**Kick-off: benchtop glue dispensing gantry**

Our customer rents production equipment to small assembly firms. It wants a benchtop gantry that lays silicone adhesive on parts. Units change hands every few weeks, are set up by strangers, get dripped on and travel by van. We expect to build 300 a year, as a middle-priced machine.

**Work**
- Two work stations, so that one is loaded by hand while the other is glued. Each carries 15 kg.
- Reach 500 mm across, 300 mm front to back and 100 mm vertically.
- 800 mm/s in the plane and 350 mm/s vertically, repeating within 0.05 mm.
- The head takes 6 kg of customer tooling besides our own glue equipment.
- It must not sink when power fails.

**Fits**
- Standard 300 ml cartridges: barrel 47 to 49.6 mm by 215 mm, shoulder 2 to 5 mm high, spout M15 x 1.5 and 12 to 15 mm long.
- Dispensing tips with a Luer hub to ISO 80369-7.
- Existing fixture plates: M4 screws on a 15 mm grid, two 4 H7 pin holes 150 mm apart.
- Shop air at 4 to 6 bar; glue pressure up to 6 bar.
- 230 V single phase, 350 W.

**Limits**
- The transport case leaves 800 mm width, 750 mm depth and 850 mm height.
- Two people lift the machine: 55 kg at most.
- Emergency stop and protective earthing to IEC 60204-1.

**Rental life**
- Cartridges change without tools.
- The glue path comes off for cleaning and goes back without new teaching.
- The electrics can be reached with the machine on its bench.

We have our own machining, sheet metal, welding and assembly shops. Regular suppliers cover castings, mouldings, extrusions, printed parts, springs, rubber, coatings, circuit boards and motion components.

## Design

**What the loads come to**

1. **Load cases.** I plan for 3 m/s². A table reaches 800 mm/s in 0.8²/(2 × 3) = 107 mm, so it can start and stop within 300 mm. I estimate these moving masses:
   - Y: 15 kg plus 1.2 kg of saddle and table, 16.2 kg.
   - X: 6.5 kg of carriage and filled head plus 6 kg of tooling, 12.5 kg.
   - Z: 2.4 kg of head plus 6 kg, 8.4 kg.

**Loading one part while gluing another**

2. **Fixed bridge, two sliding tables.** A moving bridge over a fixed bed would sweep over the operator's hands. With sliding tables, each comes forward until its rear edge is 62 mm ahead of the needle. The tables also need no moving leads.

3. **Two columns.** A one-sided arm is easier to load but sags. With 123 N at 570 mm, and only the beam's outer skins counted, an arm drops about 0.13 mm. Held at both ends over 640 mm, the same skins limit sag to 123 × 640³/(48 × 69,000 × 817,000) = 0.012 mm.

4. **Widths.** The 106 mm X saddle, 500 mm of travel and 17 mm at each end for buffer and gap fill the 640 mm between columns. Columns of 30 mm make 700 mm. The 180 mm wide tables stand 244 mm apart between centres, and the needle covers both.

**A frame two people can lift**

5. **Aluminium throughout.** The 8 mm deck weighs 6.6 kg in 6061. In steel it would add 12.6 kg and take the machine from 45 to about 58 kg. As a bare strip over the 564 mm between its side ledges, the deck sags 150 × 160² × 404²/(3 × 564 × 69,000 × 21,504) = 0.25 mm under one loaded table, and the other table moves with it. What panels and Y beds take off must be worked out; it may need ribs. Sides, columns, beam and axis beds are 6063 profiles. Their ledges, ribs and rail shoulders come from the die, leaving rail seats, windows and holes to machine.

**Speed at a middle price**

6. **Belts and steppers.** A screw of 10 mm lead would need 4,800 rpm for 800 mm/s. A 20-tooth pulley of 3 mm pitch moves 60 mm a turn and needs 800 rpm. At 6,400 steps a turn, one step is 0.0094 mm and top speed takes 85 kHz of the controller's 100 kHz. All axes use the same pulley, idler, fork and belt clamp.

7. **Force per axis.** Holding torque over the 9.55 mm pitch radius gives the peak pull. I count half of it at speed.

| Axis | Motor | Counted pull | Needed, before friction and rotor inertia |
|---|---|---|---|
| Y, each | 1.9 N m | 99 N | 16.2 × 3 = 49 N |
| X | 1.2 N m | 62 N | 12.5 × 3 = 38 N |
| Z | 2.4 N m | 125 N | 82 N weight + 25 N = 107 N |

8. **Paired 15 mm miniature rails, 58 mm apart.** With 150 N at the table's side edge, one block takes 150 × (90 + 29)/58 = 308 N and the other lifts with 158 N. Six kilograms at the valve, 150 mm ahead of the X rails, load those blocks with 60 × 150/58 = 155 N each. The blocks are rated at 6.37 kN. A load at a table's front edge also tips each block along its rail with 150 × 75/2 = 5.6 N m, still to be checked against its moment rating. Each rail has one long block and is 80 mm longer than the travel, so the block stays fully on it through the buffer stroke.

9. **End stops.** A loaded table at full speed carries 5.2 J, and its motor's 99 N adds 0.6 J. The polyurethane buffers take 6 J in 6 mm, starting 2 mm beyond travel. The rotor can use up the rest, so a larger buffer has to be chosen.

10. **Holding Z.** A belt does not lock. A power-off brake of 4 N m on the Z motor's rear shaft holds 419 N at the belt against 82 N.

**Glue that stops when told**

11. **Cartridge on the head.** A cartridge on the base would be lighter to move, but a 6 mm bore hose holds 28 ml of glue per metre. On the head, one short 8 mm hose joins holder and valve and never flexes with the axes. The cap reaches 748 mm with Z raised, inside the case.

12. **Needle valve.** Pinching a tube is simpler, but the tube wears where it is squeezed. Here a hardened 4 mm needle closes a 2 mm orifice close to the tip. A spring shuts it with 42 N if air fails, while 6 bar of glue lifts with at most 7.5 N. At 4 bar the piston gives 0.4 × 242 = 97 N against 59 N of spring when open. A vented gap between the two rod seals shows a leak and keeps glue out of the air side.

13. **Returning to the taught point.** The valve and its arm come off with two M4 screws, and two dowels put them back. Left loose, 0.02 mm of play in dowels 36 mm apart would let the tip shift by up to 0.09 mm either way, so a ball plunger in the tool plate presses the arm to one side of both. Its 10 N put 10 × 32/36 = 8.9 N on the lower dowel, of which the valve's weight takes off about 4 N. The valve seat centres the nozzle with 0.02 mm of play, as the nut alone would leave 0.5 mm. The holder's knurled cap opens by hand, and a vent releases pressure in its first turn.

**Strangers, drips and power cuts**

14. **Covers.** Closed crowned covers lie over the Y drives. The saddles reach round them through slots in the sides, so drips from above land on the cover.

15. **Stopping.** One stop contact closes the brake, shuts the needle and vents the holder. The other has the controller ramp the axes down in about 0.3 s. Two relays in series cut the drives after 0.5 s or more.

16. **Leads and tubes.** Bridge leads climb inside the left column. The Z leads and three 4 mm air tubes continue through a drag chain on the beam. Front-panel leads have a service loop under the deck; motors unplug.

**Making 300 a year**

- **Extruded 6063, sawn and milled:** sides, front panel, columns, beam, axis beds, Y saddles and the X, Y and Z covers. Two Y beds of 486 mm use 292 m a year. The Y saddles need only 54 m and the Z bed 81 m, so their dies pay back slowly.
- **Milled 6061:** deck (laser-cut first), tables, X and Z saddles, tool plate, forks and clamps. Fork pin holes are reamed through the solid to keep both cheeks in line.
- **Laser-cut 5052, bent where needed:** drawer panels, floor strip, hood and caps. The drawer panels stay bare for earthing.
- **Turned:** holder, valve and feet. Seat, needle, nozzle and tip nut are stainless; the holder and the valve body, whose port glue also wets, are anodised 6061.
- **Bought:** rails, motors, belts, brake, chain, supply, drivers, controller, pendant, air valves, ball plunger and seals.

**Assembly and service**

1. Join sides and fitted front panel to the deck; add floor strip and feet.
2. Dowel on the Y beds; add rails, drives, saddles, covers and tables.
3. Fit the right column, the pre-built beam, then the left column. Each column has four M6 screws and two dowels; each beam end has six M5 and two dowels.
4. Build Z on the X saddle; add tool plate, valve and holder.
5. Lay the chain and leads, slide in the electrics on the bottom panel, and close the rear.

For service, seven rear screws free the bottom and rear panels, which slide out backward together.

**Check against the brief**

| Target | Verdict |
|---|---|
| 500 x 300 x 100 mm | Met exactly, with nothing spare. At its lowest the tip touches the bare table; a hub that seats up to 2 mm lower touches sooner, so the Z limit must be taught for each type of tip |
| 15 kg a station, 6 kg tooling | To be tested: drive force suffices on paper, with least margin on Z, 18 N for friction and rotor inertia; block moments are still to be checked |
| 800 and 350 mm/s | Step rate suffices; torque at speed to be tested |
| 0.05 mm repeatability | To be tested, also while the other table is loaded; there are no encoders, so a lost step shows only at the next homing. A table must also home after every loading, as it can be pushed while its drive is cut |
| Cartridge, Luer tip | Met by the 50 mm bore, M15 thread and 6% taper, but a cartridge with a 5 mm shoulder leaves only 0.3 mm under the cap, which must be made deeper |
| Fixture plates | Met: the two 4 H7 pin holes are 150 mm apart, and every other grid position has an M4 hole. The table's own screws stand between the grid rows, as on a row they would take up four positions a table |
| 4 to 6 bar air, 6 bar glue | Valve force met; leak to be tested, as nozzle and seat meet metal to metal. Air at 4 bar gives at most 4 bar of glue; the buyer must say if that will do |
| 800 mm width | Met: 716 mm, because the chain's bend passes the right column by 16 mm at full travel |
| 750 mm depth | Met: about 640 mm with rear fittings and pendant lead |
| 850 mm height | Met: 748 mm |
| 55 kg | About 45 kg estimated; to be weighed |
| 350 W | 8.4 A at 36 V is 302 W; supply losses bring the mains draw close to the limit, to be measured. Missed if all four axes peak together, at 10.8 A and 389 W: the controller must keep one table still while the other moves |
| Head holds without power | Met by the brake when power fails. Missed when the Z belt breaks, as the head would drop: whenever hands can reach the head, a spring-closed clamp on the X carriage must hold it by a rod. The clamp's force, release and room have to be worked out; the rod's weight eats into Z's 18 N |
| IEC 60204-1 | Missed on columns and head, otherwise to be tested; relay footprints must be checked against data sheets before boards are ordered, and earth continuity measured, also on the columns and head, which are earthed only through their joints and rails. Both sides and the beam have earth leads of their own, as screwed joints alone can't be relied on; columns and head need them too |
| Tool-free cartridge change | Met: the air tube pulls off and the cap unscrews by hand |
| Cleaning without new teaching | To be tested: with the arm pressed to one side of its dowels, the tip can still return 0.02 mm higher or lower. The seat in its body and the nozzle in the seat can each shift it 0.02 mm sideways. Together that is √(0.04² + 0.02²) = 0.045 mm against the 0.05 mm asked. Faces out of square, or a tip that isn't straight and goes back turned, would add to it, as would a hub drawn higher up its taper, so the return is to be measured; above 0.05 mm, closer fits or a tip sensor are needed |
| Electrics reached on the bench | Met: the panels slide out backward, with motor leads unplugged on the way |
| Drips, van travel | Not shown: controls and deck seams need a drip test, and gaskets if they leak. Van travel is missed: tables and X carriage slide freely without power and need transit locks, which the model lacks |
| Middle price | Not costed; parts and shop hours have to be added up |

There is no guard or light curtain, so safe loading is missed. Loading beside a table that moves at 800 mm/s needs a risk assessment at each site. Strangers can't settle that, so the machine needs a guard with a door at each station that stays locked until its table stands still and cuts that table's drive when open. How the guard shuts off the head and the other table has to be worked out, within the case and the 10 kg left under the weight limit; the sizes and weight above are without it.

The model below doesn't have the guard, Z clamp, transit locks, larger buffers, deeper cap and earth leads to columns and head yet. Next steps:

1. Design and test the guard and Z clamp, add the earth leads to columns and head, and measure the earth continuity. They hold up the whole release.
2. Measure the tip's return after cleaning. It holds up only the valve mounting, valve seat and nozzle.

design.py (build123d, millimetres) builds the pieces and their assembly, and ends with product, the parts list, where each made piece names the folder of its shop programs. Its other words: bodies: what moves as one, the first standing still; joins: how the copies of a body hold; joints: a tree, each at 0 in the pose drawn; stops: copies that meet at the end of a range; loops: pins that close a linkage; couples: gears, screws, belts and cables; springs: their two ends; cables: drawn only; order: each copy with the way it comes from, and how far; show: about six seconds of the product at work; beside: lies by the product; carries: the load of its use; yearly: how many are made in a year; spec: the ratings, loads, sizes and flows of such a product; drives: what moves each axis; tools: tool points with their payload. Part 1 of 5:

FILE: design.py
"""Benchtop glue dispensing gantry: a fixed bridge with X and Z over two Y tables, a cartridge holder and a needle valve."""

import math
from dataclasses import dataclass, replace

from build123d import *


UP, DOWN, RIGHT, LEFT, BACK, FRONT = (0, 0, 1), (0, 0, -1), (1, 0, 0), (-1, 0, 0), (0, 1, 0), (0, -1, 0)
BOTH = (-1, 1)
ON = (Align.CENTER, Align.CENTER, Align.MIN)
UNDER = (Align.CENTER, Align.CENTER, Align.MAX)

# ---- Threads and screwed joints: ISO 261, ISO 273 medium, ISO 228.
# Set screws, the ball plunger, the needle, and the screws of motors, rails and all that moves go in with medium thread locker.
G_EIGHTH = 9.73
PITCH = {3: 0.5, 4: 0.7, 5: 0.8, 6: 1, 9: 0.75, G_EIGHTH: 0.907, 14: 1, 15: 1.5, 20: 1, 52: 1.5, 55: 1.5}
CORE = {size: round(size - pitch, 1) for size, pitch in PITCH.items()}
CLEARANCE = {3: 3.4, 4: 4.5, 5: 5.5, 6: 6.6}
COUNTERBORE = {3: 6.2, 4: 8, 5: 9.5, 6: 11}
HEADS = {"Cap": {3: (5.5, 3, 2.5), 4: (7, 4, 3), 5: (8.5, 5, 4), 6: (10, 6, 5)},  # diameter, height, key
         "Button": {3: (5.7, 1.65, 2), 4: (7.6, 2.2, 2.5)}}
STANDARDS = {"Cap": "ISO4762", "Button": "ISO7380"}
WASHERS = {"Washer": (9, 4.3, 0.8), "Small washer": (7, 3.2, 0.5),  # M4 and M3 to ISO 7089
           "Lock washer": (7.6, 4.1, 0.9), "Toothed washer": (8, 4.3, 0.5)}  # M4 to DIN 127 and DIN 6798 A
DOWELS = {"Dowel": (5, 12), "Small dowel": (3, 10), "Long dowel": (3, 24), "Idler pin": (5, 24)}  # ISO 2338
PIN_PRESS, PIN_SLIP = -0.03, 0.02  # reamed holes, over the pin's diameter
EDGE_BREAK = 0.3  # chamfer on the cut edges of panels and profiles that a hand meets


def drill(points, way, d, depth):
    """Holes that run from the points along way."""
    with Locations(*[Plane(p, z_dir=way).location for p in points]):
        Cylinder(d / 2, depth, align=ON, mode=Mode.SUBTRACT)


@dataclass
class Fixing:
    """A set of like screws. The points lie on the tapped piece's face; the heads bear grip further along way."""
    head: str
    size: int
    length: float
    grip: float
    way: tuple
    points: list
    bright: bool = False

    def depth(self):
        return math.ceil(self.length - self.grip + 1.5 * PITCH[self.size])

    def tap(self, through=None):
        depth = through or self.depth()
        drill(self.points, -Vector(self.way), self.size, depth)
        if not through:
            drill(self.points, -Vector(self.way), CORE[self.size], depth + 3 * PITCH[self.size])

    def seats(self):
        return [Vector(p) + Vector(self.way) * self.grip for p in self.points]

    def clear(self, sink=0):
        drill(self.points, self.way, CLEARANCE[self.size], self.grip)
        if sink:
            drill(self.seats(), self.way, COUNTERBORE[self.size], sink)

    def at(self, place):
        return replace(self, way=turned(place, self.way), points=[spot(place, p) for p in self.points])

    def mirrored(self):
        return replace(self, way=(-self.way[0], *self.way[1:]), points=[(-x, y, z) for x, y, z in self.points])

    def threads(self, depth):
        return [thread(False, self.size, p, Vector(p) - Vector(self.way) * depth) for p in self.points]


@dataclass
class Pinning:
    """A set of like dowels. The points lie on the face that they are pressed into, and they stand proud of it along way."""
    name: str
    proud: float
    way: tuple
    points: list

    def sunk(self):
        return DOWELS[self.name][1] - self.proud

    def press(self, through=None):
        drill(self.points, -Vector(self.way), DOWELS[self.name][0] + PIN_PRESS, through or self.sunk() + 1)

    def slip(self, through=None):
        drill(self.points, self.way, DOWELS[self.name][0] + PIN_SLIP, through or self.proud + 1)

    at, mirrored = Fixing.at, Fixing.mirrored


def spot(place, point):
    return tuple(round(v, 5) for v in (place * Pos(*point)).position)


def turned(place, way):
    return tuple(round(v, 6) for v in (place * Pos(*way)).position - place.position)


def thread(male, d, start, end, pitch=None):
    start, end = [(0, 0, p) if isinstance(p, (int, float)) else tuple(p) for p in (start, end)]
    return {"male": male, "d": d, "pitch": pitch or PITCH[d], "from": start, "to": end}


def grid(xs, ys, zs):
    return [(x, y, z) for x in xs for y in ys for z in zs]


def pair(half, middle=0):
    return middle - half, middle + half


# ---- Base. Its pieces have their origin on the bench, under the middle of the front face.
BASE_X, BASE_Z, SKIRT_Z, DECK_Z = 320, 35, 28, 155
DECK_FRONT, DECK_BACK, DECK_X, DECK_T = 54, 558, 308, 8
PANEL_T, FLOOR_Z = 4, 37  # bottom and rear panels
BOTTOM_Z = FLOOR_Z - PANEL_T
LEDGE_Z = DECK_Z - DECK_T
SEAM = 0.3
SIDE_WALL, SIDE_LEDGE_X, SIDE_LEDGE_T = 5, 282, 6
RUNNER_X, RUNNER_T, KEY_HOLE = (254, 304), 8, 10  # each side's runner stands on two feet and carries the bottom panel
SIDE_LIP_X, SIDE_LIP_T, DRAWER_PLAY = 306, 3, 0.5
FOOT_TOP = BOTTOM_Z - RUNNER_T
FLOOR_X, STRIP_BACK = BASE_X - SIDE_WALL - DRAWER_PLAY, 130
DRAWER_FLANGE_X, DRAWER_FLANGE_Z, DRAWER_NOTCH = 290, 57, 12
SIDE_RIBS, SIDE_RIB_T, SIDE_RIB_X = (64, 118), 10, 306
SIDE_GROOVES, GROOVE_W, GROOVE_DEEP = (52, 128), 3, 1.2
SPARE_PORT, SPARE_PORT_D = (BASE_X, 170, 82), 20
NOSE, BROW, KNEE_Z = (-14, 107), (35, DECK_Z), 70
FRONT_WALL, END_CAP_T = 3, 3
FRONT_X = BASE_X - END_CAP_T
FRONT_LEDGE_Y, FRONT_LEDGE_T, FRONT_LIP_Y, FRONT_FLANGE_T, FRONT_BOSS_Z = 66, 3, 8, 6.2, 45
SLOPE = math.degrees(math.atan2(BROW[1] - NOSE[1], BROW[0] - NOSE[0]))
CONTROL_ROW = Pos(0, *NOSE) * Rot(SLOPE, 0, 0) * Pos(0, 37, 0)
BUTTONS = {"start left": -280, "reset": 131, "purge": 181, "start right": 280}
BUTTON_HOLE, STOP_X, STOP_HOLE = 19.25, 231, 22.5  # IEC 60947-5-1, size 22
ROCKER_AT, ROCKER_CUT = Pos(243, 0, 54.5) * Rot(90, 0, 0), (30.2, 22.2)
ROCKER_ROOM, ROCKER_ROOM_Y = pair(20, ROCKER_AT.position.X), 11  # the panel's foot is cut away under the live tabs
SERIAL_AT, DSUB_CUT = Pos(-99, 0, 55) * Rot(90, 0, 0), (19.6, 11.4)  # IEC 60807-3, 9 ways
JACK_POSTS = grid(pair(12.5), [0], [0])
FEET = grid([272], (85, 520), [FOOT_TOP])
FOOT_D, FOOT_SOLE_D, FOOT_NECK_D, FOOT_RIM = 56, 50, 36, (6, 13)
PAD_D, PAD_HOLE, PAD_T, PAD_PROUD = 44, 12, 3, 1.5
DECK_SIDE = Fixing("Cap", 5, 12, SIDE_LEDGE_T, DOWN, grid([292], (80, 230, 380, 530), [LEDGE_Z]))
DECK_DOWEL = Pinning("Dowel", 5, UP, [(292, 465, LEDGE_Z)])
DECK_FRONT_FIX = Fixing("Cap", 4, 10, FRONT_LEDGE_T, DOWN, grid((-164, -80, 80, 164), [60], [LEDGE_Z]))
END_CAP_FIX = Fixing("Button", 3, 10, END_CAP_T, RIGHT, [(FRONT_X, BROW[0], DECK_Z - 5.5), (FRONT_X, -7, NOSE[1] + 1), (FRONT_X, 23, FLOOR_Z + 4)], bright=True)
STRIP_SIDE = Fixing("Button", 4, 12, RUNNER_T, DOWN, grid([295], (62, 120), [BOTTOM_Z]))
STRIP_FRONT = Fixing("Button", 4, 10, PANEL_T, DOWN, grid((-200, 0, 200), [15], [FLOOR_Z]))
REAR_SIDE = Fixing("Button", 4, 10, PANEL_T, BACK, grid([313], [DECK_BACK], SIDE_RIBS))
REAR_DECK = Fixing("Button", 3, 8, PANEL_T, BACK, grid((-210, 0, 210), [DECK_BACK], [DECK_Z - 4.5]))
REAR_BOTTOM = Fixing("Button", 4, 10, PANEL_T, BACK, grid((-260, 0, 260), [DECK_BACK], [50]))
FOOT_FIX = Fixing("Cap", 6, 16, 9, DOWN, FEET)

# ---- Bridge
COLUMN_W, COLUMN_FRONT, COLUMN_BACK, COLUMN_TOP = 30, 417, 512, 483
COLUMN_WALL, COLUMN_BOSS = 4, (8, 9)
COLUMN_X = BASE_X + COLUMN_W / 2
COLUMN_CAP_T, COLUMN_GROOVE = 2, 12
BEAM_V, BEAM_Z, BEAM_FLOOR_Y = 48, 435, 449
BEAM_LIP, BEAM_LIP_T, BEAM_WALL, BEAM_CHANNEL_V = 21, 2.5, 3, 33
BEAM_BACK = BEAM_FLOOR_Y - COLUMN_BACK
BEAM_PORTS, BEAM_PORT_V, BEAM_PORT_WEB = (444, 470, 490), 41, 9
X_COVER_U, X_COVER_T, COVER_FLAT, COVER_WALL = 344, 6, 26, 2.5
X_COVER_H = BEAM_FLOOR_Y - COLUMN_FRONT
X_COVER_LINE_V, X_COVER_LINE = 22, (1.2, 0.5)
BACK_COVER_T = 1.5
LOOM_Y, LOOM_Z, LOOM_SLOT = 480, 91, (44, 26)  # cable way through side and column
RISER_X = -280  # cable way out of the beam's top
RISER_AT = Plane((RISER_X, LOOM_Y, COLUMN_TOP), BACK, UP).location
COLUMN_FIX = Fixing("Cap", 6, 16, COLUMN_WALL, RIGHT, grid([BASE_X], (440, 490), SIDE_RIBS))
COLUMN_DOWELS = Pinning("Dowel", COLUMN_WALL, RIGHT, grid([BASE_X], [465], SIDE_RIBS))
BEAM_DOWELS = Pinning("Dowel", COLUMN_WALL, RIGHT, grid([BASE_X], [BEAM_FLOOR_Y], pair(29, BEAM_Z)))
BEAM_FIX = Fixing("Cap", 5, 16, COLUMN_WALL, RIGHT, grid([BASE_X], BEAM_PORTS, pair(BEAM_PORT_V, BEAM_Z)))
COLUMN_CAP_FIX = Fixing("Button", 3, 8, COLUMN_CAP_T, UP, grid([COLUMN_X], (COLUMN_FRONT + 5, COLUMN_BACK - 5), [COLUMN_TOP]))
X_COVER_RIB_V = 14.5
X_COVER_FIX = Fixing("Button", 3, 12, X_COVER_T, FRONT, grid([COLUMN_X], [COLUMN_FRONT], pair(X_COVER_RIB_V, BEAM_Z)))
BACK_COVER_FIX = Fixing("Button", 3, 6, BACK_COVER_T, DOWN, grid((-250, 0, 250), pair(BEAM_PORT_V), [BEAM_BACK]))

# ---- Belt drive, the same in all four axes. In an axis x (u) runs from home along the travel,
# y (v) across, and z (h) rises from the floor under the belt.
WEB_T = 6
RAIL_V, RAIL_W, RAIL_H, RAIL_PITCH, RAIL_SINK = 29, 15, 10, 40, 4.5  # miniature rail 15
RIB_V, SEAT_H, SHOULDER_H = 20, 7, 10.5
SHOULDER_V = RAIL_V + RAIL_W / 2 + 0.05
BLOCK_L, BLOCK_STEEL, BLOCK_W, BLOCK_GAP, BLOCK_H, BLOCK_HOLES = 58.8, 43.4, 32, 4, 16, 25  # long block
RAIL_SPARE = 80  # the blocks stay wholly on their rails to 10 beyond each limit
BUFFER_D, BUFFER_L, BUFFER_STUD, BUFFER_GAP = 15, 15, 6, 2  # struck end-on 2 beyond each limit; a loaded table's 5.2 J take 6 more
BUFFER_V, BUFFER_H, X_BUFFER_H = -RAIL_V, 22.5, 24.5
LUG_U, LUG_V, LUG_H = 30.5, pair(6, BUFFER_V), 18  # each saddle meets the buffers with two lugs, clear of its block
END_STOP_L, END_STOP_W, END_STOP_T, END_STOP_H = 27, 15, 7, 30
SADDLE_H = SEAT_H + BLOCK_H
MOTOR_S, MOTOR_HOLES, MOTOR_FLANGE, MOTOR_REAR = 56.4, 47.14, 5, 14  # NEMA 23
PILOT_D, PILOT_H, PILOT_BORE, SHAFT_D, SHAFT_L, SHAFT_FLAT = 38.1, 1.6, 38.2, 8, 21, 3.5  # NEMA 23
SHORT_MOTOR, LONG_MOTOR, LIFT_MOTOR = 56, 76, 82
MOTOR_SOCKET, BRAKE_SOCKET, BRAKE_SOCKET_Z = (18, 10, 8), (10, 7, 6), 18  # JST VH 4 and XH 2 ways: width, height, reach
HOLDING_TORQUE = {SHORT_MOTOR: 1.2, LONG_MOTOR: 1.9, LIFT_MOTOR: 2.4}  # N m
BRAKE_D, BRAKE_L, BRAKE_PCD, BRAKE_ROOM, BRAKE_GAP = 56, 31, 48, 13, 0.2
TOOTH_PITCH, PULLEY_TEETH, BELT_W, BELT_H = 3, 20, 15, 10.5  # HTD 3M
BELT_BACK, BELT_LAND, TOOTH_H, TOOTH_W = 0.8, 0.38, 1.15, 1.8  # HTD 3M
PITCH_R = TOOTH_PITCH * PULLEY_TEETH / (2 * math.pi)
LAND_R = PITCH_R - BELT_LAND
DEGREES_PER_MM = 360 / (TOOTH_PITCH * PULLEY_TEETH)
PULLEY_FACE, PULLEY_FLANGE_D, PULLEY_FLANGE_T, HUB_D, HUB_L, TOOTH_GROOVE = 16, 23, 1, 18, 5.5, (2, 1.3)
HUB_H = BELT_H - PULLEY_FACE / 2 - PULLEY_FLANGE_T - HUB_L
FORK_W, FORK_H, FORK_NOSE, FORK_THROAT, FORK_TAIL, FORK_GAP = 22, 22.5, 8, -12.5, -20, 19.1
SOLE_W, SOLE_CORNER, SOLE_SINK, SOLE_PLAY, TAKE_UP = 38, 6, 2, 0.1, 2  # the fork's sole slides in a pocket, TAKE_UP each way
SOLE_TOP = BELT_H - FORK_GAP / 2
IDLER_W, IDLER_BORE, IDLER_RING, SHIM_T = PULLEY_FACE + 2 * PULLEY_FLANGE_T, 5, 8.5, 0.5
ANCHOR_U, ANCHOR_T, ANCHOR_W, ANCHOR_H = -26.5, 7, 38, 15
CLAMP_L, CLAMP_BACK, CLAMP_PLATE_T, BELT_SQUEEZE = 25, -3.5, 2.5, 0.15
CLAMP_TEETH = [(k + 0.5) * TOOTH_PITCH for k in range(-4, 4)]
CLAMP_FOOT = BELT_H - BELT_W / 2
CLAMP_FACE = round(LAND_R, 2)
CLAMP_LAND = CLAMP_FOOT + BELT_W + 0.2, SADDLE_H - 0.1
CLAMP_PLATE_V = round(PITCH_R + BELT_BACK - BELT_SQUEEZE, 2)
SENSOR_U, SENSOR_L, SENSOR_W, SENSOR_H, SENSOR_SLOT, SENSOR_LEAD_H = -44, 18, 13.6, 13.5, 5, 13
LEAD_HOLE, TENSION_KEY = 12, 5.5  # a home switch's plug passes the first
FLAG_T, FLAG_BASE, FLAG_TIP, FLAG_W, FLAG_H, FLAG_VANE = 1, (-45, -30.5), -49, 15, 5.5, 3
BLOCK_TAPS = Fixing("Cap", 3, 8, 4.8, UP, grid(pair(BLOCK_HOLES / 2), pair(BLOCK_HOLES / 2), [SADDLE_H]))
CLAMP_FIX = Fixing("Cap", 3, 10, 4.8, UP, grid(pair(9), [2.5], [SADDLE_H]))
MOTOR_FIX = Fixing("Cap", 4, 12, MOTOR_FLANGE, DOWN, grid(pair(MOTOR_HOLES / 2), pair(MOTOR_HOLES / 2), [0]))
BRAKE_FIX = Fixing("Cap", 3, 35, BRAKE_L, DOWN, [spot(Rot(0, 0, a), (BRAKE_PCD / 2, 0, -LIFT_MOTOR)) for a in (90, 210, 330)])
ANCHOR_FIX = Fixing("Cap", 3, 20, ANCHOR_H, UP, grid([ANCHOR_U], pair(14), [0]))
FORK_FIX = Fixing("Cap", 3, 8, SOLE_SINK + SOLE_TOP, UP, grid([-6], pair(15), [-SOLE_SINK]))
END_STOP_FIX = Fixing("Cap", 4, 10, 3.5, UP, grid((5, 14.5), [0], [SEAT_H]))
TENSION_FIX = Fixing("Cap", 4, 16, FORK_TAIL - ANCHOR_U + ANCHOR_T / 2, LEFT, [(FORK_TAIL, 0, BELT_H)])
CLAMP_PLATE_FIX = Fixing("Cap", 3, 16, CLAMP_FACE - CLAMP_BACK, FRONT, grid(pair(3.5), [CLAMP_FACE], [20]))
SENSOR_FIX = Fixing("Cap", 3, 8, 3, UP, grid([SENSOR_U - 10.5], pair(3.5, RAIL_V), [SEAT_H]))
FLAG_FIX = Fixing("Button", 3, 6, FLAG_T, DOWN, grid((-41, -34.5), [RAIL_V + 10.5], [SADDLE_H]))


@dataclass
class Slide:
    """One linear axis, with its origin at mid-travel. The saddle stands at pose; motor and idler are places along it; stack is the motor's length."""
    place: Location
    travel: float
    pose: float
    motor: float
    idler: float
    web: float
    stack: float
    saddle_l: float

    def rail_length(self):
        return self.travel + RAIL_SPARE

    def rail_screws(self, across=pair(RAIL_V)):
        count = int((self.rail_length() - 12) // RAIL_PITCH) + 1
        along = [(k - (count - 1) / 2) * RAIL_PITCH for k in range(count)]
        return Fixing("Cap", 3, 12, RAIL_H - RAIL_SINK, UP, grid(along, across, [SEAT_H]))

    def ends(self):
        """The faces that the buffers stand on, at home and at the far end, each with its x toward the saddle."""
        u = (self.travel + self.saddle_l) / 2 + BUFFER_GAP + BUFFER_L
        return [Pos(-u, BUFFER_V, 0), Pos(u, BUFFER_V, 0) * Rot(0, 0, 180)]

    def at_home(self):
        return Pos(-self.travel / 2, 0, 0)

    def at_motor(self):
        return Pos(self.motor, 0, -self.web)

    def at_idler(self):
        return Pos(self.idler, 0, 0) * Rot(0, 0, 180 if self.idler > 0 else 0)

    def saddle(self):
        return self.place * Pos(self.pose, 0, 0)


Y_SPACING, Y_MIDDLE, HEAD_X, Z_FLOOR_Y, Z_MIDDLE = 244, 295, -27, 402, 429
Y_SADDLE_L, X_SADDLE_L, Z_SADDLE_L = 90, 106, 90
Y1, Y2 = [Slide(Plane((x, Y_MIDDLE, DECK_Z), BACK, UP).location, travel=300, pose=-150, motor=220, idler=-200, web=DECK_T, stack=LONG_MOTOR, saddle_l=Y_SADDLE_L)
          for x in pair(Y_SPACING / 2)]
X = Slide(Plane((0, BEAM_FLOOR_Y, BEAM_Z), RIGHT, FRONT).location, travel=500, pose=HEAD_X, motor=285, idler=-285, web=WEB_T, stack=SHORT_MOTOR, saddle_l=X_SADDLE_L)
Z = Slide(Plane((HEAD_X, Z_FLOOR_Y, Z_MIDDLE), DOWN, FRONT).location, travel=100, pose=-16, motor=-106, idler=89, web=WEB_T, stack=LIFT_MOTOR, saddle_l=Z_SADDLE_L)
X_LEAD = (-BASE_X, RAIL_V, 15)

# ---- Y modules and tables
Y_ENDS, Y_V, Y_END_T = (-241, 245), 58, 6
Y_FLOOR_T, Y_BOSS_V, Y_GUTTER_H, Y_WALL_V, Y_WALL_H = 1.5, 47, 4, 54, 13
Y_COVER_LIP, Y_COVER_UNDER, Y_COVER_EDGE, Y_COVER_CROWN = (50.5, 21.5), 30, 32, 36
Y_SADDLE_T, Y_LEG_V, Y_WING_H, Y_RISER_V, Y_RISER_H = 6, (45.5, 49.5), (14, 20.5), (60, 70), (7, 37)
Y_IDLER_WINDOW, Y_PULLEY_HOLE, Y_LEAD = (-183, 39), 28, (-223, RAIL_V)
TABLE_L, TABLE_W, TABLE_T, TABLE_PITCH, TABLE_CORNER = 150, 180, 9, 15, 3
TABLE_FIX = Fixing("Cap", 5, 12, 3.7, UP, grid(pair(2.5 * TABLE_PITCH), pair(65), [Y_RISER_H[1]]))  # between the grid rows
TABLE_DOWELS = Pinning("Dowel", 5, UP, grid([TABLE_PITCH / 2], pair(65), [Y_RISER_H[1]]))
FIXTURE_HOLES = grid([0], pair(75), [Y_RISER_H[1]])  # 4 H7
Y_BED_FIX = Fixing("Cap", 4, 16, DECK_T, DOWN, grid((-180, 0, 180), pair(42), [0]))
Y_BED_DOWELS = Pinning("Dowel", 6.5, UP, grid(pair(165), [42], [0]))
Y_DOWEL_SLOT = 7  # the front dowel places the bed; the rear one, in a slot of this length, only aims it
Y_END_BED = Fixing("Cap", 3, 10, 2.8, RIGHT, grid([0], pair(42.5), [7]))
Y_END_COVER = Fixing("Cap", 3, 10, 2.8, RIGHT, grid([0], pair(53.8), [25.5]))
Y_END_PLACES = (Pos(Y_ENDS[0], 0, 0) * Rot(0, 0, 180), Pos(Y_ENDS[1], 0, 0))

# ---- X saddle and Z unit
SADDLE_T, X_BAR_V = 8, (50, 60)
X_BAR_H = BEAM_FLOOR_Y - Z_FLOOR_Y - WEB_T
Z_ENDS, Z_V, Z_WALL, Z_WALL_H, Z_END_T, Z_GROOVES = (-158, 112), 53, 3, 41, 8, (4, 26)
Z_COVER_V, Z_COVER_T = 39.5, 3
Z_BAR_V, Z_BAR_H = (41, 49), 47
TOOL_U, TOOL_T = (-51, 143), 8
TOOL_SPARE = grid([81 + 13.5 * k for k in range(5)], [0], [Z_BAR_H])  # M4 for other heads
HOOD_T, HOOD_BACK, HOOD_FOOT, HOOD_NOTCH, SHELF_W, SHELF_END = 1.5, -52, -78, 62, 58, -100
Z_BED_ROWS = pair(sum(X_BAR_V) / 2, Z_MIDDLE - BEAM_Z)
Z_BED_FIX = Fixing("Cap", 5, 16, WEB_T, UP, grid(Z_BED_ROWS, pair(44.5), [-WEB_T]))
Z_DOWELS = Pinning("Dowel", 5, UP, grid(Z_BED_ROWS, [0], [-WEB_T]))
Z_LEAD = (-146, 0)
Z_TENSION_FIX = replace(TENSION_FIX, length=12, grip=6.7)  # the bottom plate is Z's anchor
Z_TOP_FIX = Fixing("Cap", 4, 12, 3.7, LEFT, grid([Z_ENDS[0]], pair(RAIL_V), [0]))
Z_BOTTOM_FIX = Fixing("Cap", 4, 12, 3.7, RIGHT, grid([Z_ENDS[1]], pair(RAIL_V), [0]))
Z_COVER_TOP, Z_COVER_BOTTOM = [Fixing("Button", 3, 8, Z_COVER_T, UP, grid([u], pair(16), [Z_WALL_H])) for u in (Z_ENDS[0] - Z_END_T / 2, Z_ENDS[1] + Z_END_T / 2)]
HOOD_FIX = Fixing("Button", 3, 8, HOOD_T, DOWN, grid([Z_ENDS[0] - 3.5], (-30, 0, 30), [HOOD_BACK + HOOD_T]))
Z_BAR_FIX = Fixing("Cap", 3, 16, 9, UP, grid(pair(22), pair(45), [SADDLE_H + SADDLE_T]))
TOOL_FIX = Fixing("Cap", 4, 12, 3.7, UP, grid((-33, 0, 33), pair(45), [Z_BAR_H]), bright=True)
TOOL_DOWELS = Pinning("Long dowel", 4, UP, grid(pair(40.5), pair(45), [Z_BAR_H]))  # through each side bar, into saddle and tool plate

# ---- Drag chain 15 x 30, least radius 38
LINK_PITCH, LINK_H, LINK_W, LINK_INSIDE, LINK_BAR, LINK_PIN = 20, 20, 42, 30, 2.5, 6
LINKS, BEND_LINKS, BEND_START, CHAIN_X = 37, 7, 21, -237
LINK_TURN, LINK_SAG, LINK_LIMIT = 180 / BEND_LINKS, 1, 30
WORKING_LINKS = range(15, LINKS)
CHAIN_Z = COLUMN_TOP + LINK_H / 2
CHAIN_TOP_Z = CHAIN_Z + LINK_PITCH / math.tan(math.radians(LINK_TURN / 2))
CHAIN_END_X = CHAIN_X + (2 * BEND_START + BEND_LINKS - 1 - LINKS) * LINK_PITCH
SHELF_U = Z_MIDDLE - CHAIN_TOP_Z + LINK_H / 2
CHAIN_FOOT_FIX = Fixing("Button", 3, 8, LINK_BAR, UP, grid([CHAIN_X - 14], pair(10, LOOM_Y), [COLUMN_TOP]))
CHAIN_HEAD_FIX = Fixing("Button", 3, 6, LINK_BAR, UP, grid([CHAIN_END_X - 14], pair(10, LOOM_Y), [CHAIN_TOP_Z - LINK_H / 2]))
TIE_TAB_L, LOOM_SIZE, TIE_TAB_T = 5, (28, 5), 2  # cables and tubes are tied to a tab on each end piece
CLINCH_HOLE, GROMMET_HOLE = 4.2, 8
COUPLER_AT, COUPLER_CUT, COUPLER_L = Plane((Z_MIDDLE - CHAIN_TOP_Z, -38, HOOD_BACK), BACK, DOWN).location, (12, 8), 8  # for the Z home switch

# ---- Cartridge holder; its origin is the middle of the tube's lower end
HOLDER_REACH = 40
TOOL_FACE_Y = Z_FLOOR_Y - Z_BAR_H - TOOL_T
HOLDER_AT = Pos(HEAD_X, TOOL_FACE_Y - HOLDER_REACH, 484)
TUBE_D, TUBE_BORE, TUBE_L, TUBE_THREAD, PLUG_THREAD, PLUG_L = 55, 50, 208, 16, 52, 9
LAND_D, LAND_L, LAND_LEAD_IN, PLUG_GROOVE = 52.5, 2.6, (0.8, 0.7), (50.2, 0.4, 2.5)  # the O-ring's land is wider than the thread's root
CAP_D, CAP_Z, CAP_ROOF, CAP_SHOULDER, CAP_PORT_Z, CAP_TURN = 62, (194, 230), 227, 209.6, 218, 20
CAP_KNURL = (196, 228)
CAP_VENT_D, CAP_VENT_Z = 1.5, 207  # blows off in the first of the cap's eight turns
FLANGE_Z, CONE_D, CONE_Z = -2, (17, 26), (-34, -9)
# A standard 300 ml cartridge: barrel 47 to 49.6 x 215, shoulder 2 to 5 high, spout M15 x 1.5 and 12 to 15 long
CARTRIDGE_D, CARTRIDGE_L, CARTRIDGE_SHOULDER, CARTRIDGE_Z, SPOUT_D, SPOUT_L = 48, 215, 3, 6.7, 15, 12
SPOUT_SEAL, SPOUT_RECESS = (24, SPOUT_D, 6), (27, 2.5, 7.8)  # the shoulder presses it, which keeps the air out of the glue
SPOUT_TAPPED, SPOUT_FLOOR = -10.5, -14
RING_R, RING_Z, RING_BORE, RING_LEDGE_D, SLIT_X, SLIT_W = 31.5, (-3, 13), TUBE_D + 0.04, 51, 20, 1.5
PINCH_FIX = Fixing("Cap", 3, 12, 6, RIGHT, grid([SLIT_X], (28, 35.5), [sum(RING_Z) / 2]))
RING_FIX = Fixing("Cap", 4, 10, 3.7, BACK, grid((-22, 3), [HOLDER_REACH], [sum(RING_Z) / 2]))

# ---- Needle valve; its origin is the middle of the body's lower end
VALVE_REACH = 65
VALVE_AT = Pos(HEAD_X - 20, TOOL_FACE_Y - VALVE_REACH, 316)
VALVE_D, VALVE_L, VALVE_FLAT, GLUE_FACE, GLUE_PORT_Z, AIR_PORT_Z = 29, 100, 13.5, 12, 13.5, 54.5
CHAMBER_D, ROD_HOLE, AIR_BORE, AIR_FLOOR, WEEP_Z, WEEP_D, WEEP_GROOVE = 10, 5.5, 18, 50, 32.5, 2, 3.2
# The bore narrows in two reamed steps with lead-in cones, so that neither rod seal touches a cross hole on its way in
GLUE_SEAL, AIR_SEAL, LEAD_IN = (3.63, 2.62), (3.68, 1.78), 30  # ISO 3601-1 sizes 105 and 007
GLUE_GLAND_D, GLUE_STEP, GLUE_GLAND = 8.5, 19, (21.8, 25)
AIR_GLAND_D, AIR_LEAD_D, AIR_STEP, AIR_GLAND = 7, 8, 40, (45.2, 47.5)
GUIDE_BORE, GUIDE_WAIST, SLEEVE_PLAY, SLEEVE_WAIST, FEED_D = 4.1, 7, 0.08, 8.3, 4.5
SEAT_THREAD, LID_THREAD, SPIGOT_L, TAPPED_L, RELIEF = 14, 20, 7, 6.6, (1.6, 2)
GASKET_T, GASKET_LIP, GASKET_OVER = 1.5, 0.22, (0.7, 3.3, 8)  # bonded seals: bore, web and outside over the thread
GASKET_SKIRT_T = 0.3  # their skirt centres them in the thread's relief
LID_T, SEAT_D, SEAT_FLATS, SEAT_Z, SEAT_END = 5, 28, 24, -14, -23
SEAT_BORE, SEAT_EDGE, ORIFICE = 6, -15, 2
NEEDLE_D, NEEDLE_TOP, NEEDLE_LIFT, PISTON_Z, PISTON_CUP, PISTON_GROOVE = 4, 68, 2, 60, (14, 76), (14.6, 64, 66.5)
NEEDLE_POINT = [(ORIFICE - 1, SEAT_EDGE - 0.5), (NEEDLE_D, SEAT_EDGE + (NEEDLE_D - ORIFICE) / 2)]
LID_UNDER = VALVE_L + GASKET_T - SPIGOT_L
SPRING_D, SPRING_WIRE, SPRING_COILS, SPRING_FREE = 12, 1.6, 6, 23.5  # 42 N shut, 59 N open
SPRING_FITTED = LID_UNDER - PISTON_CUP[1]
NUT_D, NUT_Z, NOZZLE_D, NOZZLE_FLANGE, NOZZLE_Z = 26, (-29, -15), 9, (12, 3), -35
NOZZLE_SPIGOT = (5, 1.5)  # centres the nozzle in the valve seat
LUER_D, LUER_L, TIP_Z = 4, 7.5, -49  # ISO 80369-7, 6% taper
TIP_FLANGE_D, TIP_FLANGE_Z, TIP_HUB_D, TIP_NUT_D, TIP_NUT_Z = 7.8, (-37.5, -36), 6.5, 12, (-39, -29.5)
ANGLE_W, ANGLE_Z, ANGLE_T, ANGLE_LEG, ANGLE_LEG_T = 49, (91, 148), 8, 34, 6
ARM_T, ARM_Z, TONGUE_Y, TONGUE_TOP = 12, (4, 87), (33, 56.5), 136
# An M5 ball plunger in the tool plate presses the arm's tongue forward, to one side of both its dowels
PLUNGER_L, PLUNGER_BALL, PLUNGER_OUT = 14, 3, 0.5
PLUNGER_AT = (-ARM_T / 4, TONGUE_Y[1] + PLUNGER_OUT, 100)
ANGLE_FIX = Fixing("Cap", 4, 10, 3.7, BACK, grid([14], [VALVE_REACH], (104, 136)))
ARM_FIX = Fixing("Cap", 4, 12, ARM_T / 2, LEFT, grid([0], [44], (104, 124)))
VALVE_FIX = Fixing("Cap", 4, 30, 22, BACK, grid([0], [VALVE_FLAT], (WEEP_Z - 5, WEEP_Z + 5)))
# For cleaning the valve comes off with its arm, to the left; dowels bring the tip back to its taught place
ANGLE_DOWELS = Pinning("Small dowel", 5, BACK, grid([30], [VALVE_REACH], (97, 142)))
ARM_DOWELS = Pinning("Small dowel", 4.5, LEFT, grid([0], [44], (96, 132)))
VALVE_DOWELS = Pinning("Small dowel", 4.5, FRONT, grid([0], [VALVE_FLAT], (12, 46)))

# ---- Electrics and air inside the base. Bottom and rear panel slide out backward as one drawer,
# so what stands on it keeps to three lanes, beside and between the hanging Y motors.
SUPPLY_AT, SUPPLY_SIZE = Pos(215, 370, FLOOR_Z) * Rot(0, 0, -90), (215, 115, 30)
DRIVERS_AT, DRIVER_SIZE = {n: Pos(x, 334, FLOOR_Z) for n, x in (("y1", -60), ("z", -20), ("x", 20), ("y2", 60))}, (34, 118, 76)  # on edge
DRIVER_PLUGS = {"supply": (-46, -34), "motor": (-30, -6), "enable": (16, 26), "signals": (26, 46)}
CONTROLLER_AT, CONTROLLER_SIZE = Pos(0, 462, FLOOR_Z), (160, 110, 30)
CONTROLLER_PLUGS = {"y1": (-56, -42), "z": (-20, -42), "x": (20, -42), "y2": (56, -42), "signals": (-56, -10), "supply": (56, -10),
                    "serial": (-4, 20), "pendant": (56, 42)}
FILTER_AT, FILTER_SIZE = Pos(250, 182, FLOOR_Z), (45, 84, 30)
STANDOFF_H, BOARD_SIZE, TERMINAL_H = 8, (170, 120, 1.6), 12
BOARD_AT = Pos(0, 200, FLOOR_Z + STANDOFF_H)
BOARD_PLUGS = {"supply": (64, 52), "y1 driver": (-66, 52), "z driver": (-52, 52), "x driver": (-38, 52), "y2 driver": (-24, 52), "enable": (-28, 29),
               "dump": (-76, 8), "solenoid": (-76, -4), "brake": (-76, -16), "controller": (76, -28), "fan": (76, -40), "signals": (-52, -34),
               "x home": (-66, -52), "z home": (-53, -52), "y1 home": (-40, -52), "y2 home": (-27, -52),
               "start left": (-14, -52), "reset": (14, -52), "purge": (26, -52), "stop": (41, -52), "start right": (56, -52)}
SOLENOID_AT, DUMP_AT, TEE_AT = Pos(-172, 280, FLOOR_Z) * Rot(0, 0, 180), Pos(-250, 385, FLOOR_Z), Pos(-172, 350, FLOOR_Z) * Rot(0, 0, 90)
SOLENOID_ENDS, SOLENOID_OUTLETS, SOLENOID_INLETS = (-35, 42), grid(pair(9.5), [13.5], [9]), grid((0, -16, 16), [-13.5], [9])  # G1/8
DUMP_ENDS, DUMP_OUTLETS, DUMP_INLETS = (-27, 34), [(0, 13.5, 9)], grid(pair(8), [-13.5], [9])  # G1/8
# The frame's leads run back under the deck, turn at LOOP_Y and come forward to their plugs, so that they follow the drawer all the way out
LOOP_Y, SIGNAL_RUN_X, MAINS_RUN_X, CLIP_Y = 470, 40, 250, (160, 420)
CLIP_SIZE, CLIP_T, CLIP_GAP = (50, 16), 1.5, 4.5
RUN_Z = LEDGE_Z - CLIP_T - CLIP_GAP / 2
LOOP_Z = RUN_Z - 28
FITTING_SIZES = {(5, 4): (10, 14.5, 4), (G_EIGHTH, 4): (13, 14.5, 6), (G_EIGHTH, 8): (14, 18.5, 6)}  # port, tube: flats, height, stud
ELBOW_SIZES = {(5, 4): (8, 11.5, 12, 22, 4), (G_EIGHTH, 8): (13, 16, 15, 21, 5.5)}  # port, tube: flats, body, height, reach, stud
COLLAR_H, COLLAR_SLEEVE = 2.5, 5
TAG_T = 0.8  # ring terminals; each earth point has its origin on the inner face
REAR_EARTH_AT, FLOOR_EARTH_AT = Plane((210, DECK_BACK, 105), RIGHT, FRONT).location, Pos(235, 505, FLOOR_Z)
DECK_EARTH_AT, FRONT_EARTH_AT = Pos(Y_SPACING / 2, 440, LEDGE_Z) * Rot(180, 0, 0), Pos(90, 12, FLOOR_Z + FRONT_FLANGE_T)
SIDE_EARTH_AT = Plane((SIDE_RIB_X, 520, SIDE_RIBS[1]), FRONT, LEFT).location
LEFT_DECK_EARTH_AT = Pos(-Y_SPACING / 2, 440, LEDGE_Z) * Rot(180, 0, 0)
LEFT_SIDE_EARTH_AT = Plane((-SIDE_RIB_X, 520, SIDE_RIBS[1]), FRONT, RIGHT).location
BEAM_EARTH_AT = Plane((-220, BEAM_FLOOR_Y + WEB_T, BEAM_Z - 26), LEFT, BACK).location  # in the beam's rear channel, between two rail screws
INLET_AT, FAN_AT, PENDANT_SOCKET_AT, AIR_SET_AT, REGULATOR_AT, *AIR_GROMMETS_AT = [
    Plane((x, DECK_BACK + PANEL_T, z), LEFT, BACK).location
    for x, z in ((260, 95), (-10, 95), (56, 105), (-98, 100), (-232, 86), (-160, 100), (-188, 86), (-276, 86))]
INLET_CUT, FAN_S, FAN_T, FAN_BORE = (27.5, 32), 60, 25, 57
REGULATOR_S, REGULATOR_L, REGULATOR_PORTS = 30, 36, grid(pair(20), [0], [22])
GAUGE_AT, GAUGE_D, GAUGE_NECK, GAUGE_DIAL, GAUGE_TOP = Plane((0, REGULATOR_S / 2, 22), LEFT, BACK).location, 39, 8, 29, 34  # faces up
VENT, VENT_PITCH, VENT_COUNT, VENT_Y = (50, 4), 10, 21, 95
SUPPLY_FIX = Fixing("Button", 4, 8, PANEL_T, DOWN, grid(pair(75), pair(25), [0]))
DRIVER_FIX = Fixing("Cap", 4, 8, 4, UP, grid([0], pair(55), [0]))
CONTROLLER_FIX = Fixing("Cap", 3, 6, 2, UP, grid(pair(75), pair(40), [0]))
FILTER_FIX = Fixing("Cap", 3, 5, 1, UP, grid([0], pair(37), [0]))
BOARD_FIX = Fixing("Cap", 3, 6, BOARD_SIZE[2], UP, grid((-80, 0, 80), pair(55), [0]) + [(0, 0, 0)])
SOLENOID_FIX = Fixing("Cap", 3, 22, 18, UP, grid(pair(8), [-9], [0]))
DUMP_FIX = replace(SOLENOID_FIX, points=grid(pair(17.5), [9], [0]))
TEE_FIX = Fixing("Cap", 3, 6, 3, UP, [(0, -11, 0)])
INLET_FIX = Fixing("Button", 3, 6, 3, UP, grid(pair(20), [0], [0]))
FAN_FIX = Fixing("Cap", 4, 30, FAN_T, DOWN, grid(pair(25), pair(25), [-PANEL_T]))
AIR_SET_FIX = Fixing("Cap", 4, 10, PANEL_T, DOWN, grid(pair(12), [8], [0]))
REGULATOR_FIX = Fixing("Button", 3, 10, PANEL_T, DOWN, [(-11, 11, 0), (11, -11, 0)])
EARTH_STUD = Fixing("Button", 4, 12, 0, DOWN, [(0, 0, -PANEL_T)])
DECK_EARTH, LEFT_DECK_EARTH, PROFILE_EARTH = [Fixing("Cap", 4, length, WASHERS["Toothed washer"][2] + tags * TAG_T, UP, [(0, 0, 0)])
                                              for length, tags in ((10, 3), (10, 2), (8, 1))]
EARTH_SEAT_D = 10  # masked with its thread, so that it stays bare of anodising

# ---- Teach pendant, standing on the bench; its origin is under the middle of its face
PENDANT_AT = Pos(391, 264, 0) * Rot(0, 0, 8)
PENDANT_T, PENDANT_SEAM, PENDANT_TOP = 34, 15, 250
PENDANT_SIDE, PENDANT_SOLE_R = [(44, 4, 10), (45, 116, 45), (66, 149, 30), (69, 242, 4)], 200
SCREEN, SCREEN_Z = (88, 66), 193
HANDLE_SIDE, HANDLE_GAP = [(41, 238), (37, 275, 14)], [(28, 238), (27, 265, 4)]
FINGER_DIPS, FINGER_DIP_D = grid((-18, -6, 6, 18), [0], [257.5]), 18
KEY_FIELD, KEY_FIELD_Z, KEY_FIELD_DEEP = (75, 117), 91, 0.6
KEY_COLUMNS, KEY_MAT = (-26.5, -9, 9, 26.5), (pair(37), (2, 4), (30, 149))
KEYS = [(-27, 140, 16, 13), (0, 140, 24, 13), (27, 140, 16, 13),
        *[(x, z, 15, 14) for x in KEY_COLUMNS for z in (123, 107, 91)],
        *[(x, z, 15, 10) for x in KEY_COLUMNS for z in (76, 64, 52, 40)]]


# ---- Sketching aids
def outline(plane, corners, voids=()):
    """A polygon less its voids; a third number at a corner is its radius."""
    with BuildSketch(plane) as sketch:
        for loop, mode in [(corners, Mode.ADD), *[(void, Mode.SUBTRACT) for void in voids]]:
            area = sum(a[0] * b[1] - a[1] * b[0] for a, b in zip(loop, [*loop[1:], loop[0]]))
            Polygon(*[c[:2] for c in (loop if area > 0 else loop[::-1])], align=None, mode=mode)
            for corner in loop:
                if len(corner) == 3:
                    fillet(sketch.vertices().sort_by_distance((*corner[:2], 0))[0], corner[2])
    return sketch.sketch


def flipped(half):
    return [(-c[0], *c[1:]) for c in reversed(half)]


def symmetric(half):
    return [*half, *flipped(half)]


def oblong(across, high, radius=0):
    (a, b), (c, d) = across, high
    return [(*p, radius) if radius else p for p in ((a, c), (b, c), (b, d), (a, d))]


def block(xs, ys, zs, mode=Mode.ADD):
    with Locations((sum(xs) / 2, sum(ys) / 2, sum(zs) / 2)):
        Box(abs(xs[1] - xs[0]), abs(ys[1] - ys[0]), abs(zs[1] - zs[0]), mode=mode)


def disc(d, low, high, mode=Mode.ADD):
    with Locations((0, 0, low)):
        Cylinder(d / 2, high - low, align=ON, mode=mode)


def boss(points, way, d, length):
    with Locations(*[Plane(p, z_dir=way).location for p in points]):
        Cylinder(d / 2, length, align=ON)


def hexagon(flats, low, high, mode=Mode.ADD):
    with BuildSketch(Plane.XY.offset(low)) as sketch:
        RegularPolygon(flats / 2, 6, major_radius=False)
    extrude(sketch.sketch, high - low, mode=mode)


def window(place, size, radius, depth):
    """A rounded cut-out that runs from the place's face inward."""
    extrude(outline(Plane(place), oblong(pair(size[0] / 2), pair(size[1] / 2), radius)), -depth, mode=Mode.SUBTRACT)


def lathe(corners, mode=Mode.ADD):
    """Revolves (diameter, z) corners about z."""
    revolve(outline(Plane.XZ, [(c[0] / 2, *c[1:]) for c in corners]), Axis.Z, mode=mode)


def notch(face, middle, deep=GROOVE_DEEP):
    """The corners of a trim groove, for a section that climbs along a face."""
    low, high = pair(GROOVE_W / 2, middle)
    return [(face, low), (face - deep, low), (face - deep, high), (face, high)]


# ---- Base
def fork_pocket(axis):
    """The outline of the pocket that guides an idler fork."""
    return outline(Plane(axis.at_idler()), oblong((FORK_TAIL - TAKE_UP, FORK_NOSE + TAKE_UP), pair(SOLE_W / 2 + SOLE_PLAY), SOLE_CORNER))


def fork_seat(axis, place=Location()):
    extrude(place * fork_pocket(axis), -SOLE_SINK, mode=Mode.SUBTRACT)
    FORK_FIX.at(place * axis.at_idler()).tap(axis.web - SOLE_SINK)


def make_deck():
    with BuildPart() as deck:
        block(pair(DECK_X - SEAM), (DECK_FRONT + SEAM, DECK_BACK), (LEDGE_Z, DECK_Z))
        for fixing in (DECK_SIDE, DECK_SIDE.mirrored(), DECK_FRONT_FIX, DECK_EARTH.at(DECK_EARTH_AT), LEFT_DECK_EARTH.at(LEFT_DECK_EARTH_AT)):
            fixing.tap(DECK_T)
        REAR_DECK.tap()
        DECK_DOWEL.slip()
        DECK_DOWEL.mirrored().slip()
        for axis in (Y1, Y2):
            Y_BED_FIX.at(axis.place).clear()
            Y_BED_DOWELS.at(axis.place).press()
            MOTOR_FIX.at(axis.place * axis.at_motor()).tap(DECK_T)
            ANCHOR_FIX.at(axis.place * axis.at_idler()).tap(DECK_T)
            fork_seat(axis, axis.place)
            drill([spot(axis.place, (axis.motor, 0, 0))], DOWN, PILOT_BORE, DECK_T)
            drill([spot(axis.place, (*Y_LEAD, 0))], DOWN, LEAD_HOLE, DECK_T)
    return deck.part


def side_section():
    inner, lip, (near, far) = BASE_X - SIDE_WALL, FLOOR_Z + DRAWER_PLAY, RUNNER_X
    ribs = [c for z in SIDE_RIBS[::-1] for c in ((inner, z + SIDE_RIB_T / 2, 1), (SIDE_RIB_X, z + SIDE_RIB_T / 2), (SIDE_RIB_X, z - SIDE_RIB_T / 2), (inner, z - SIDE_RIB_T / 2, 1))]
    groove = [(inner, lip + SIDE_LIP_T, 1), (SIDE_LIP_X, lip + SIDE_LIP_T), (SIDE_LIP_X, lip), (inner, lip), (inner, BOTTOM_Z)]
    runner = [(near, BOTTOM_Z, 1), (near, FOOT_TOP), (far, FOOT_TOP), (far + SKIRT_Z - FOOT_TOP, SKIRT_Z)]
    return outline(Plane.XZ.offset(-DECK_BACK), [
        (BASE_X, SKIRT_Z, 1.5), *notch(BASE_X, SIDE_GROOVES[0]), *notch(BASE_X, SIDE_GROOVES[1]), (BASE_X, DECK_Z, 2), (DECK_X, DECK_Z), (DECK_X, LEDGE_Z),
        (SIDE_LEDGE_X, LEDGE_Z), (SIDE_LEDGE_X, LEDGE_Z - SIDE_LEDGE_T), (inner, LEDGE_Z - SIDE_LEDGE_T, 1), *ribs, *groove, *runner])


def base_side():
    with BuildPart() as side:
        extrude(side_section(), DECK_BACK - DECK_FRONT)
        DECK_SIDE.clear()
        drill([(x, y, FOOT_TOP) for x, y, _ in DECK_SIDE.points], UP, KEY_HOLE, RUNNER_T)
        DECK_DOWEL.press(SIDE_LEDGE_T)
        STRIP_SIDE.clear()
        FOOT_FIX.tap(RUNNER_T)
        REAR_SIDE.tap()
        COLUMN_FIX.tap(BASE_X - SIDE_RIB_X)
        COLUMN_DOWELS.press(BASE_X - SIDE_RIB_X)
        window(Plane((BASE_X, LOOM_Y, LOOM_Z), BACK, RIGHT).location, LOOM_SLOT, 6, SIDE_WALL)
    return side.part


def make_right_side():
    with BuildPart() as side:
        add(base_side())
        drill([SPARE_PORT], LEFT, SPARE_PORT_D, SIDE_WALL)
        PROFILE_EARTH.at(SIDE_EARTH_AT).tap()
    return side.part


def make_left_side():
    with BuildPart() as side:
        mirror(base_side(), Plane.YZ)
        PROFILE_EARTH.at(LEFT_SIDE_EARTH_AT).tap()
    return side.part

def front_section():
    roof, ledge, flange = DECK_Z - FRONT_WALL, LEDGE_Z - FRONT_LEDGE_T, FLOOR_Z + FRONT_FLANGE_T
    outside = [(FRONT_LIP_Y, FLOOR_Z), (FRONT_LIP_Y, BASE_Z), (0, BASE_Z, 2), (0, KNEE_Z, 3), (*NOSE, 4), (*BROW, 5), (DECK_FRONT, DECK_Z)]
    deck_ledge = [(DECK_FRONT, LEDGE_Z), (FRONT_LEDGE_Y, LEDGE_Z), (FRONT_LEDGE_Y, ledge), (DECK_FRONT - FRONT_LEDGE_T, ledge), (DECK_FRONT - FRONT_LEDGE_T, roof, 1)]
    high, low = [spot(CONTROL_ROW, (0, along, -FRONT_WALL))[1:] for along in (20.5, -25.5)]
    brow_boss = [(39, roof, 1), (39, high[1], 2), high]
    nose_boss = [low, (low[0], NOSE[1] - 3, 2), (-10.2, NOSE[1] - 3)]
    foot_boss = [(FRONT_WALL, flange, 0.5), (19, flange), (19, FRONT_BOSS_Z, 1), (27, FRONT_BOSS_Z, 2), (27, FLOOR_Z)]
    return outline(Plane.YZ.offset(-FRONT_X), [*outside, *deck_ledge, *brow_boss, *nose_boss, (FRONT_WALL, KNEE_Z + 0.5, 5), *foot_boss])


def dsub_opening(place, wall):
    window(place, DSUB_CUT, 2, wall)
    drill([spot(place, p) for p in JACK_POSTS], turned(place, DOWN), 3, wall)


def rocker_room():
    return outline(Plane.XY.offset(FLOOR_Z), oblong(ROCKER_ROOM, (ROCKER_ROOM_Y, BROW[0]), 6))


def make_front_panel():
    inward = turned(CONTROL_ROW, DOWN)
    with BuildPart() as panel:
        extrude(front_section(), 2 * FRONT_X)
        for hand in BOTH:  # the ledge stops short of the sides
            block((hand * (SIDE_LEDGE_X - 4), hand * FRONT_X), (DECK_FRONT, FRONT_LEDGE_Y), (LEDGE_Z - FRONT_LEDGE_T, LEDGE_Z), Mode.SUBTRACT)
        drill([spot(CONTROL_ROW, (x, 0, 1)) for x in BUTTONS.values()], inward, BUTTON_HOLE, FRONT_WALL + 2)
        drill([spot(CONTROL_ROW, (STOP_X, 0, 1))], inward, STOP_HOLE, FRONT_WALL + 2)
        window(ROCKER_AT, ROCKER_CUT, 1.6, FRONT_WALL)
        extrude(rocker_room(), FRONT_BOSS_Z - FLOOR_Z, mode=Mode.SUBTRACT)
        dsub_opening(SERIAL_AT, FRONT_WALL)
        DECK_FRONT_FIX.clear()
        STRIP_FRONT.tap(FRONT_FLANGE_T)
        PROFILE_EARTH.at(FRONT_EARTH_AT).tap(FRONT_FLANGE_T)
        END_CAP_FIX.tap()
        END_CAP_FIX.mirrored().tap()
    return panel.part


def make_front_end_cap():
    with BuildPart() as cap:
        extrude(outline(Plane.YZ, [(0, BASE_Z, 2), (0, KNEE_Z, 3), (*NOSE, 4), (*BROW, 5), (DECK_FRONT - SEAM, DECK_Z, 1), (DECK_FRONT - SEAM, SKIRT_Z, 1)]), END_CAP_T)
        END_CAP_FIX.at(Pos(-FRONT_X, 0, 0)).clear()
    return cap.part


def make_floor_strip():
    with BuildPart() as strip:
        extrude(outline(Plane.XY.offset(BOTTOM_Z), oblong(pair(FLOOR_X), (FRONT_LIP_Y + DRAWER_PLAY, STRIP_BACK), 2)), PANEL_T)
        with BuildSketch(Plane((0, VENT_Y, BOTTOM_Z))):
            with GridLocations(VENT_PITCH, 1, VENT_COUNT, 1):
                SlotOverall(*VENT, rotation=90)
        extrude(amount=PANEL_T, mode=Mode.SUBTRACT)
        STRIP_FRONT.clear()
        STRIP_SIDE.tap(PANEL_T)
        STRIP_SIDE.mirrored().tap(PANEL_T)
    return strip.part


def drawer_plan(back):
    """The bottom panel's outline, with the strip for its flange reaching to y = back."""
    shoulder = DECK_BACK - DRAWER_NOTCH
    return symmetric([(FLOOR_X, STRIP_BACK + DRAWER_PLAY, 5), (FLOOR_X, shoulder, 2), (DRAWER_FLANGE_X, shoulder, 2), (DRAWER_FLANGE_X, back)])


def make_bottom_panel():
    t, root = PANEL_T, DECK_BACK - 2 * PANEL_T - 1
    with BuildPart() as panel:
        extrude(outline(Plane.XY.offset(BOTTOM_Z), drawer_plan(root)), t)
        extrude(outline(Plane.YZ, [(root, BOTTOM_Z), (DECK_BACK, BOTTOM_Z, 2 * t), (DECK_BACK, DRAWER_FLANGE_Z), (DECK_BACK - t, DRAWER_FLANGE_Z),
                                   (DECK_BACK - t, FLOOR_Z, t), (root, FLOOR_Z)]), DRAWER_FLANGE_X, both=True)
        SUPPLY_FIX.at(SUPPLY_AT).clear()
        for fixing in (*[DRIVER_FIX.at(place) for place in DRIVERS_AT.values()], CONTROLLER_FIX.at(CONTROLLER_AT), FILTER_FIX.at(FILTER_AT),
                       BOARD_FIX.at(Pos(0, 0, -STANDOFF_H) * BOARD_AT), SOLENOID_FIX.at(SOLENOID_AT), DUMP_FIX.at(DUMP_AT), TEE_FIX.at(TEE_AT),
                       EARTH_STUD.at(FLOOR_EARTH_AT), REAR_BOTTOM):
            fixing.tap(t)
    return panel.part


def make_rear_panel():
    with BuildPart() as panel:
        extrude(outline(Plane.XZ.offset(-DECK_BACK), oblong(pair(BASE_X), (SKIRT_Z, DECK_Z), 2)), -PANEL_T)
        with BuildSketch(Plane(FAN_AT)):  # finger-safe fan grille
            for row in range(-24, 25, 8):
                with Locations((0, row)):
                    SlotOverall(round(2 * math.sqrt((FAN_BORE / 2) ** 2 - row ** 2)), VENT[1])
        extrude(amount=-PANEL_T, mode=Mode.SUBTRACT)
        window(INLET_AT, INLET_CUT, 2, PANEL_T)
        dsub_opening(PENDANT_SOCKET_AT, PANEL_T)
        drill([place.position for place in AIR_GROMMETS_AT], FRONT, GROMMET_HOLE, PANEL_T)
        for fixing in (REAR_SIDE, REAR_SIDE.mirrored(), REAR_DECK, REAR_BOTTOM, AIR_SET_FIX.at(AIR_SET_AT), REGULATOR_FIX.at(REGULATOR_AT)):
            fixing.clear()
        for fixing in (INLET_FIX.at(INLET_AT), FAN_FIX.at(FAN_AT), EARTH_STUD.at(REAR_EARTH_AT)):
            fixing.tap(PANEL_T)
    return panel.part


def make_foot():
    low, high = FOOT_RIM
    with BuildPart() as foot:
        lathe([(0, PAD_T), (PAD_D + 0.5, PAD_T), (PAD_D + 0.5, PAD_PROUD), (FOOT_SOLE_D - 2, PAD_PROUD), (FOOT_SOLE_D, PAD_PROUD + 1), (FOOT_SOLE_D, low, 0.5),
               (FOOT_D - 2, low), (FOOT_D, low + 1), (FOOT_D, high - 1), (FOOT_D - 2, high), (FOOT_NECK_D, high + 2, 1),
               (FOOT_NECK_D, FOOT_TOP - 0.5), (FOOT_NECK_D - 1, FOOT_TOP), (0, FOOT_TOP)])
        replace(FOOT_FIX, points=[(0, 0, FOOT_TOP)]).clear(sink=FOOT_TOP)
    return foot.part


def make_foot_pad():
    return make_ring(PAD_D, PAD_HOLE, PAD_T)


# ---- Bridge
def column_section():
    outer = BASE_X + COLUMN_W
    (left, right), (front, back) = pair(COLUMN_W / 2 - COLUMN_WALL, COLUMN_X), (COLUMN_FRONT + COLUMN_WALL, COLUMN_BACK - COLUMN_WALL)
    (a, b), near, far = pair(COLUMN_BOSS[0] / 2, COLUMN_X), COLUMN_FRONT + COLUMN_BOSS[1], COLUMN_BACK - COLUMN_BOSS[1]
    grooves = (COLUMN_FRONT + COLUMN_GROOVE, COLUMN_BACK - COLUMN_GROOVE + 6)
    skin = [(BASE_X, COLUMN_FRONT, 1), (outer, COLUMN_FRONT, 4), (outer, COLUMN_BACK, 4), (BASE_X, COLUMN_BACK, 1),
            *[c for y in grooves[::-1] for c in notch(BASE_X, y, -GROOVE_DEEP)[::-1]]]
    void = [(left, front, 1), (a, front, 1), (a, near, 1), (b, near, 1), (b, front, 1), (right, front, 1),
            (right, back, 1), (b, back, 1), (b, far, 1), (a, far, 1), (a, back, 1), (left, back, 1)]
    return outline(Plane.XY.offset(SKIRT_Z), skin, [void])


def make_right_column():
    with BuildPart() as column:
        extrude(column_section(), COLUMN_TOP - SKIRT_Z)
        COLUMN_FIX.clear(sink=COLUMN_W)
        BEAM_FIX.clear(sink=COLUMN_W)
        COLUMN_DOWELS.slip(COLUMN_WALL)
        BEAM_DOWELS.slip(COLUMN_WALL)
        drill([spot(X.place, (BASE_X, BUFFER_V, X_BUFFER_H))], RIGHT, 4, COLUMN_WALL)  # M4 for the buffer
        for z in (LOOM_Z, BEAM_Z):
            window(Plane((BASE_X, LOOM_Y, z), BACK, LEFT).location, LOOM_SLOT, 6, COLUMN_WALL)
        X_COVER_FIX.tap(COLUMN_BOSS[1])
        COLUMN_CAP_FIX.tap()
    return column.part


def make_left_column():
    with BuildPart() as column:
        mirror(make_right_column(), Plane.YZ)
        drill([spot(X.place, (-BASE_X, 0, BELT_H))], LEFT, TENSION_KEY, COLUMN_W)  # key to the X tension screw
        drill([spot(X.place, X_LEAD)], LEFT, LEAD_HOLE, COLUMN_WALL)
    return column.part


def make_column_cap():
    middle = (COLUMN_FRONT + COLUMN_BACK) / 2
    with BuildPart() as cap:
        with BuildSketch():
            RectangleRounded(COLUMN_W, COLUMN_BACK - COLUMN_FRONT, 4)
        extrude(amount=COLUMN_CAP_T)
        COLUMN_CAP_FIX.at(Pos(-COLUMN_X, -middle, -COLUMN_TOP)).clear()
    return cap.part
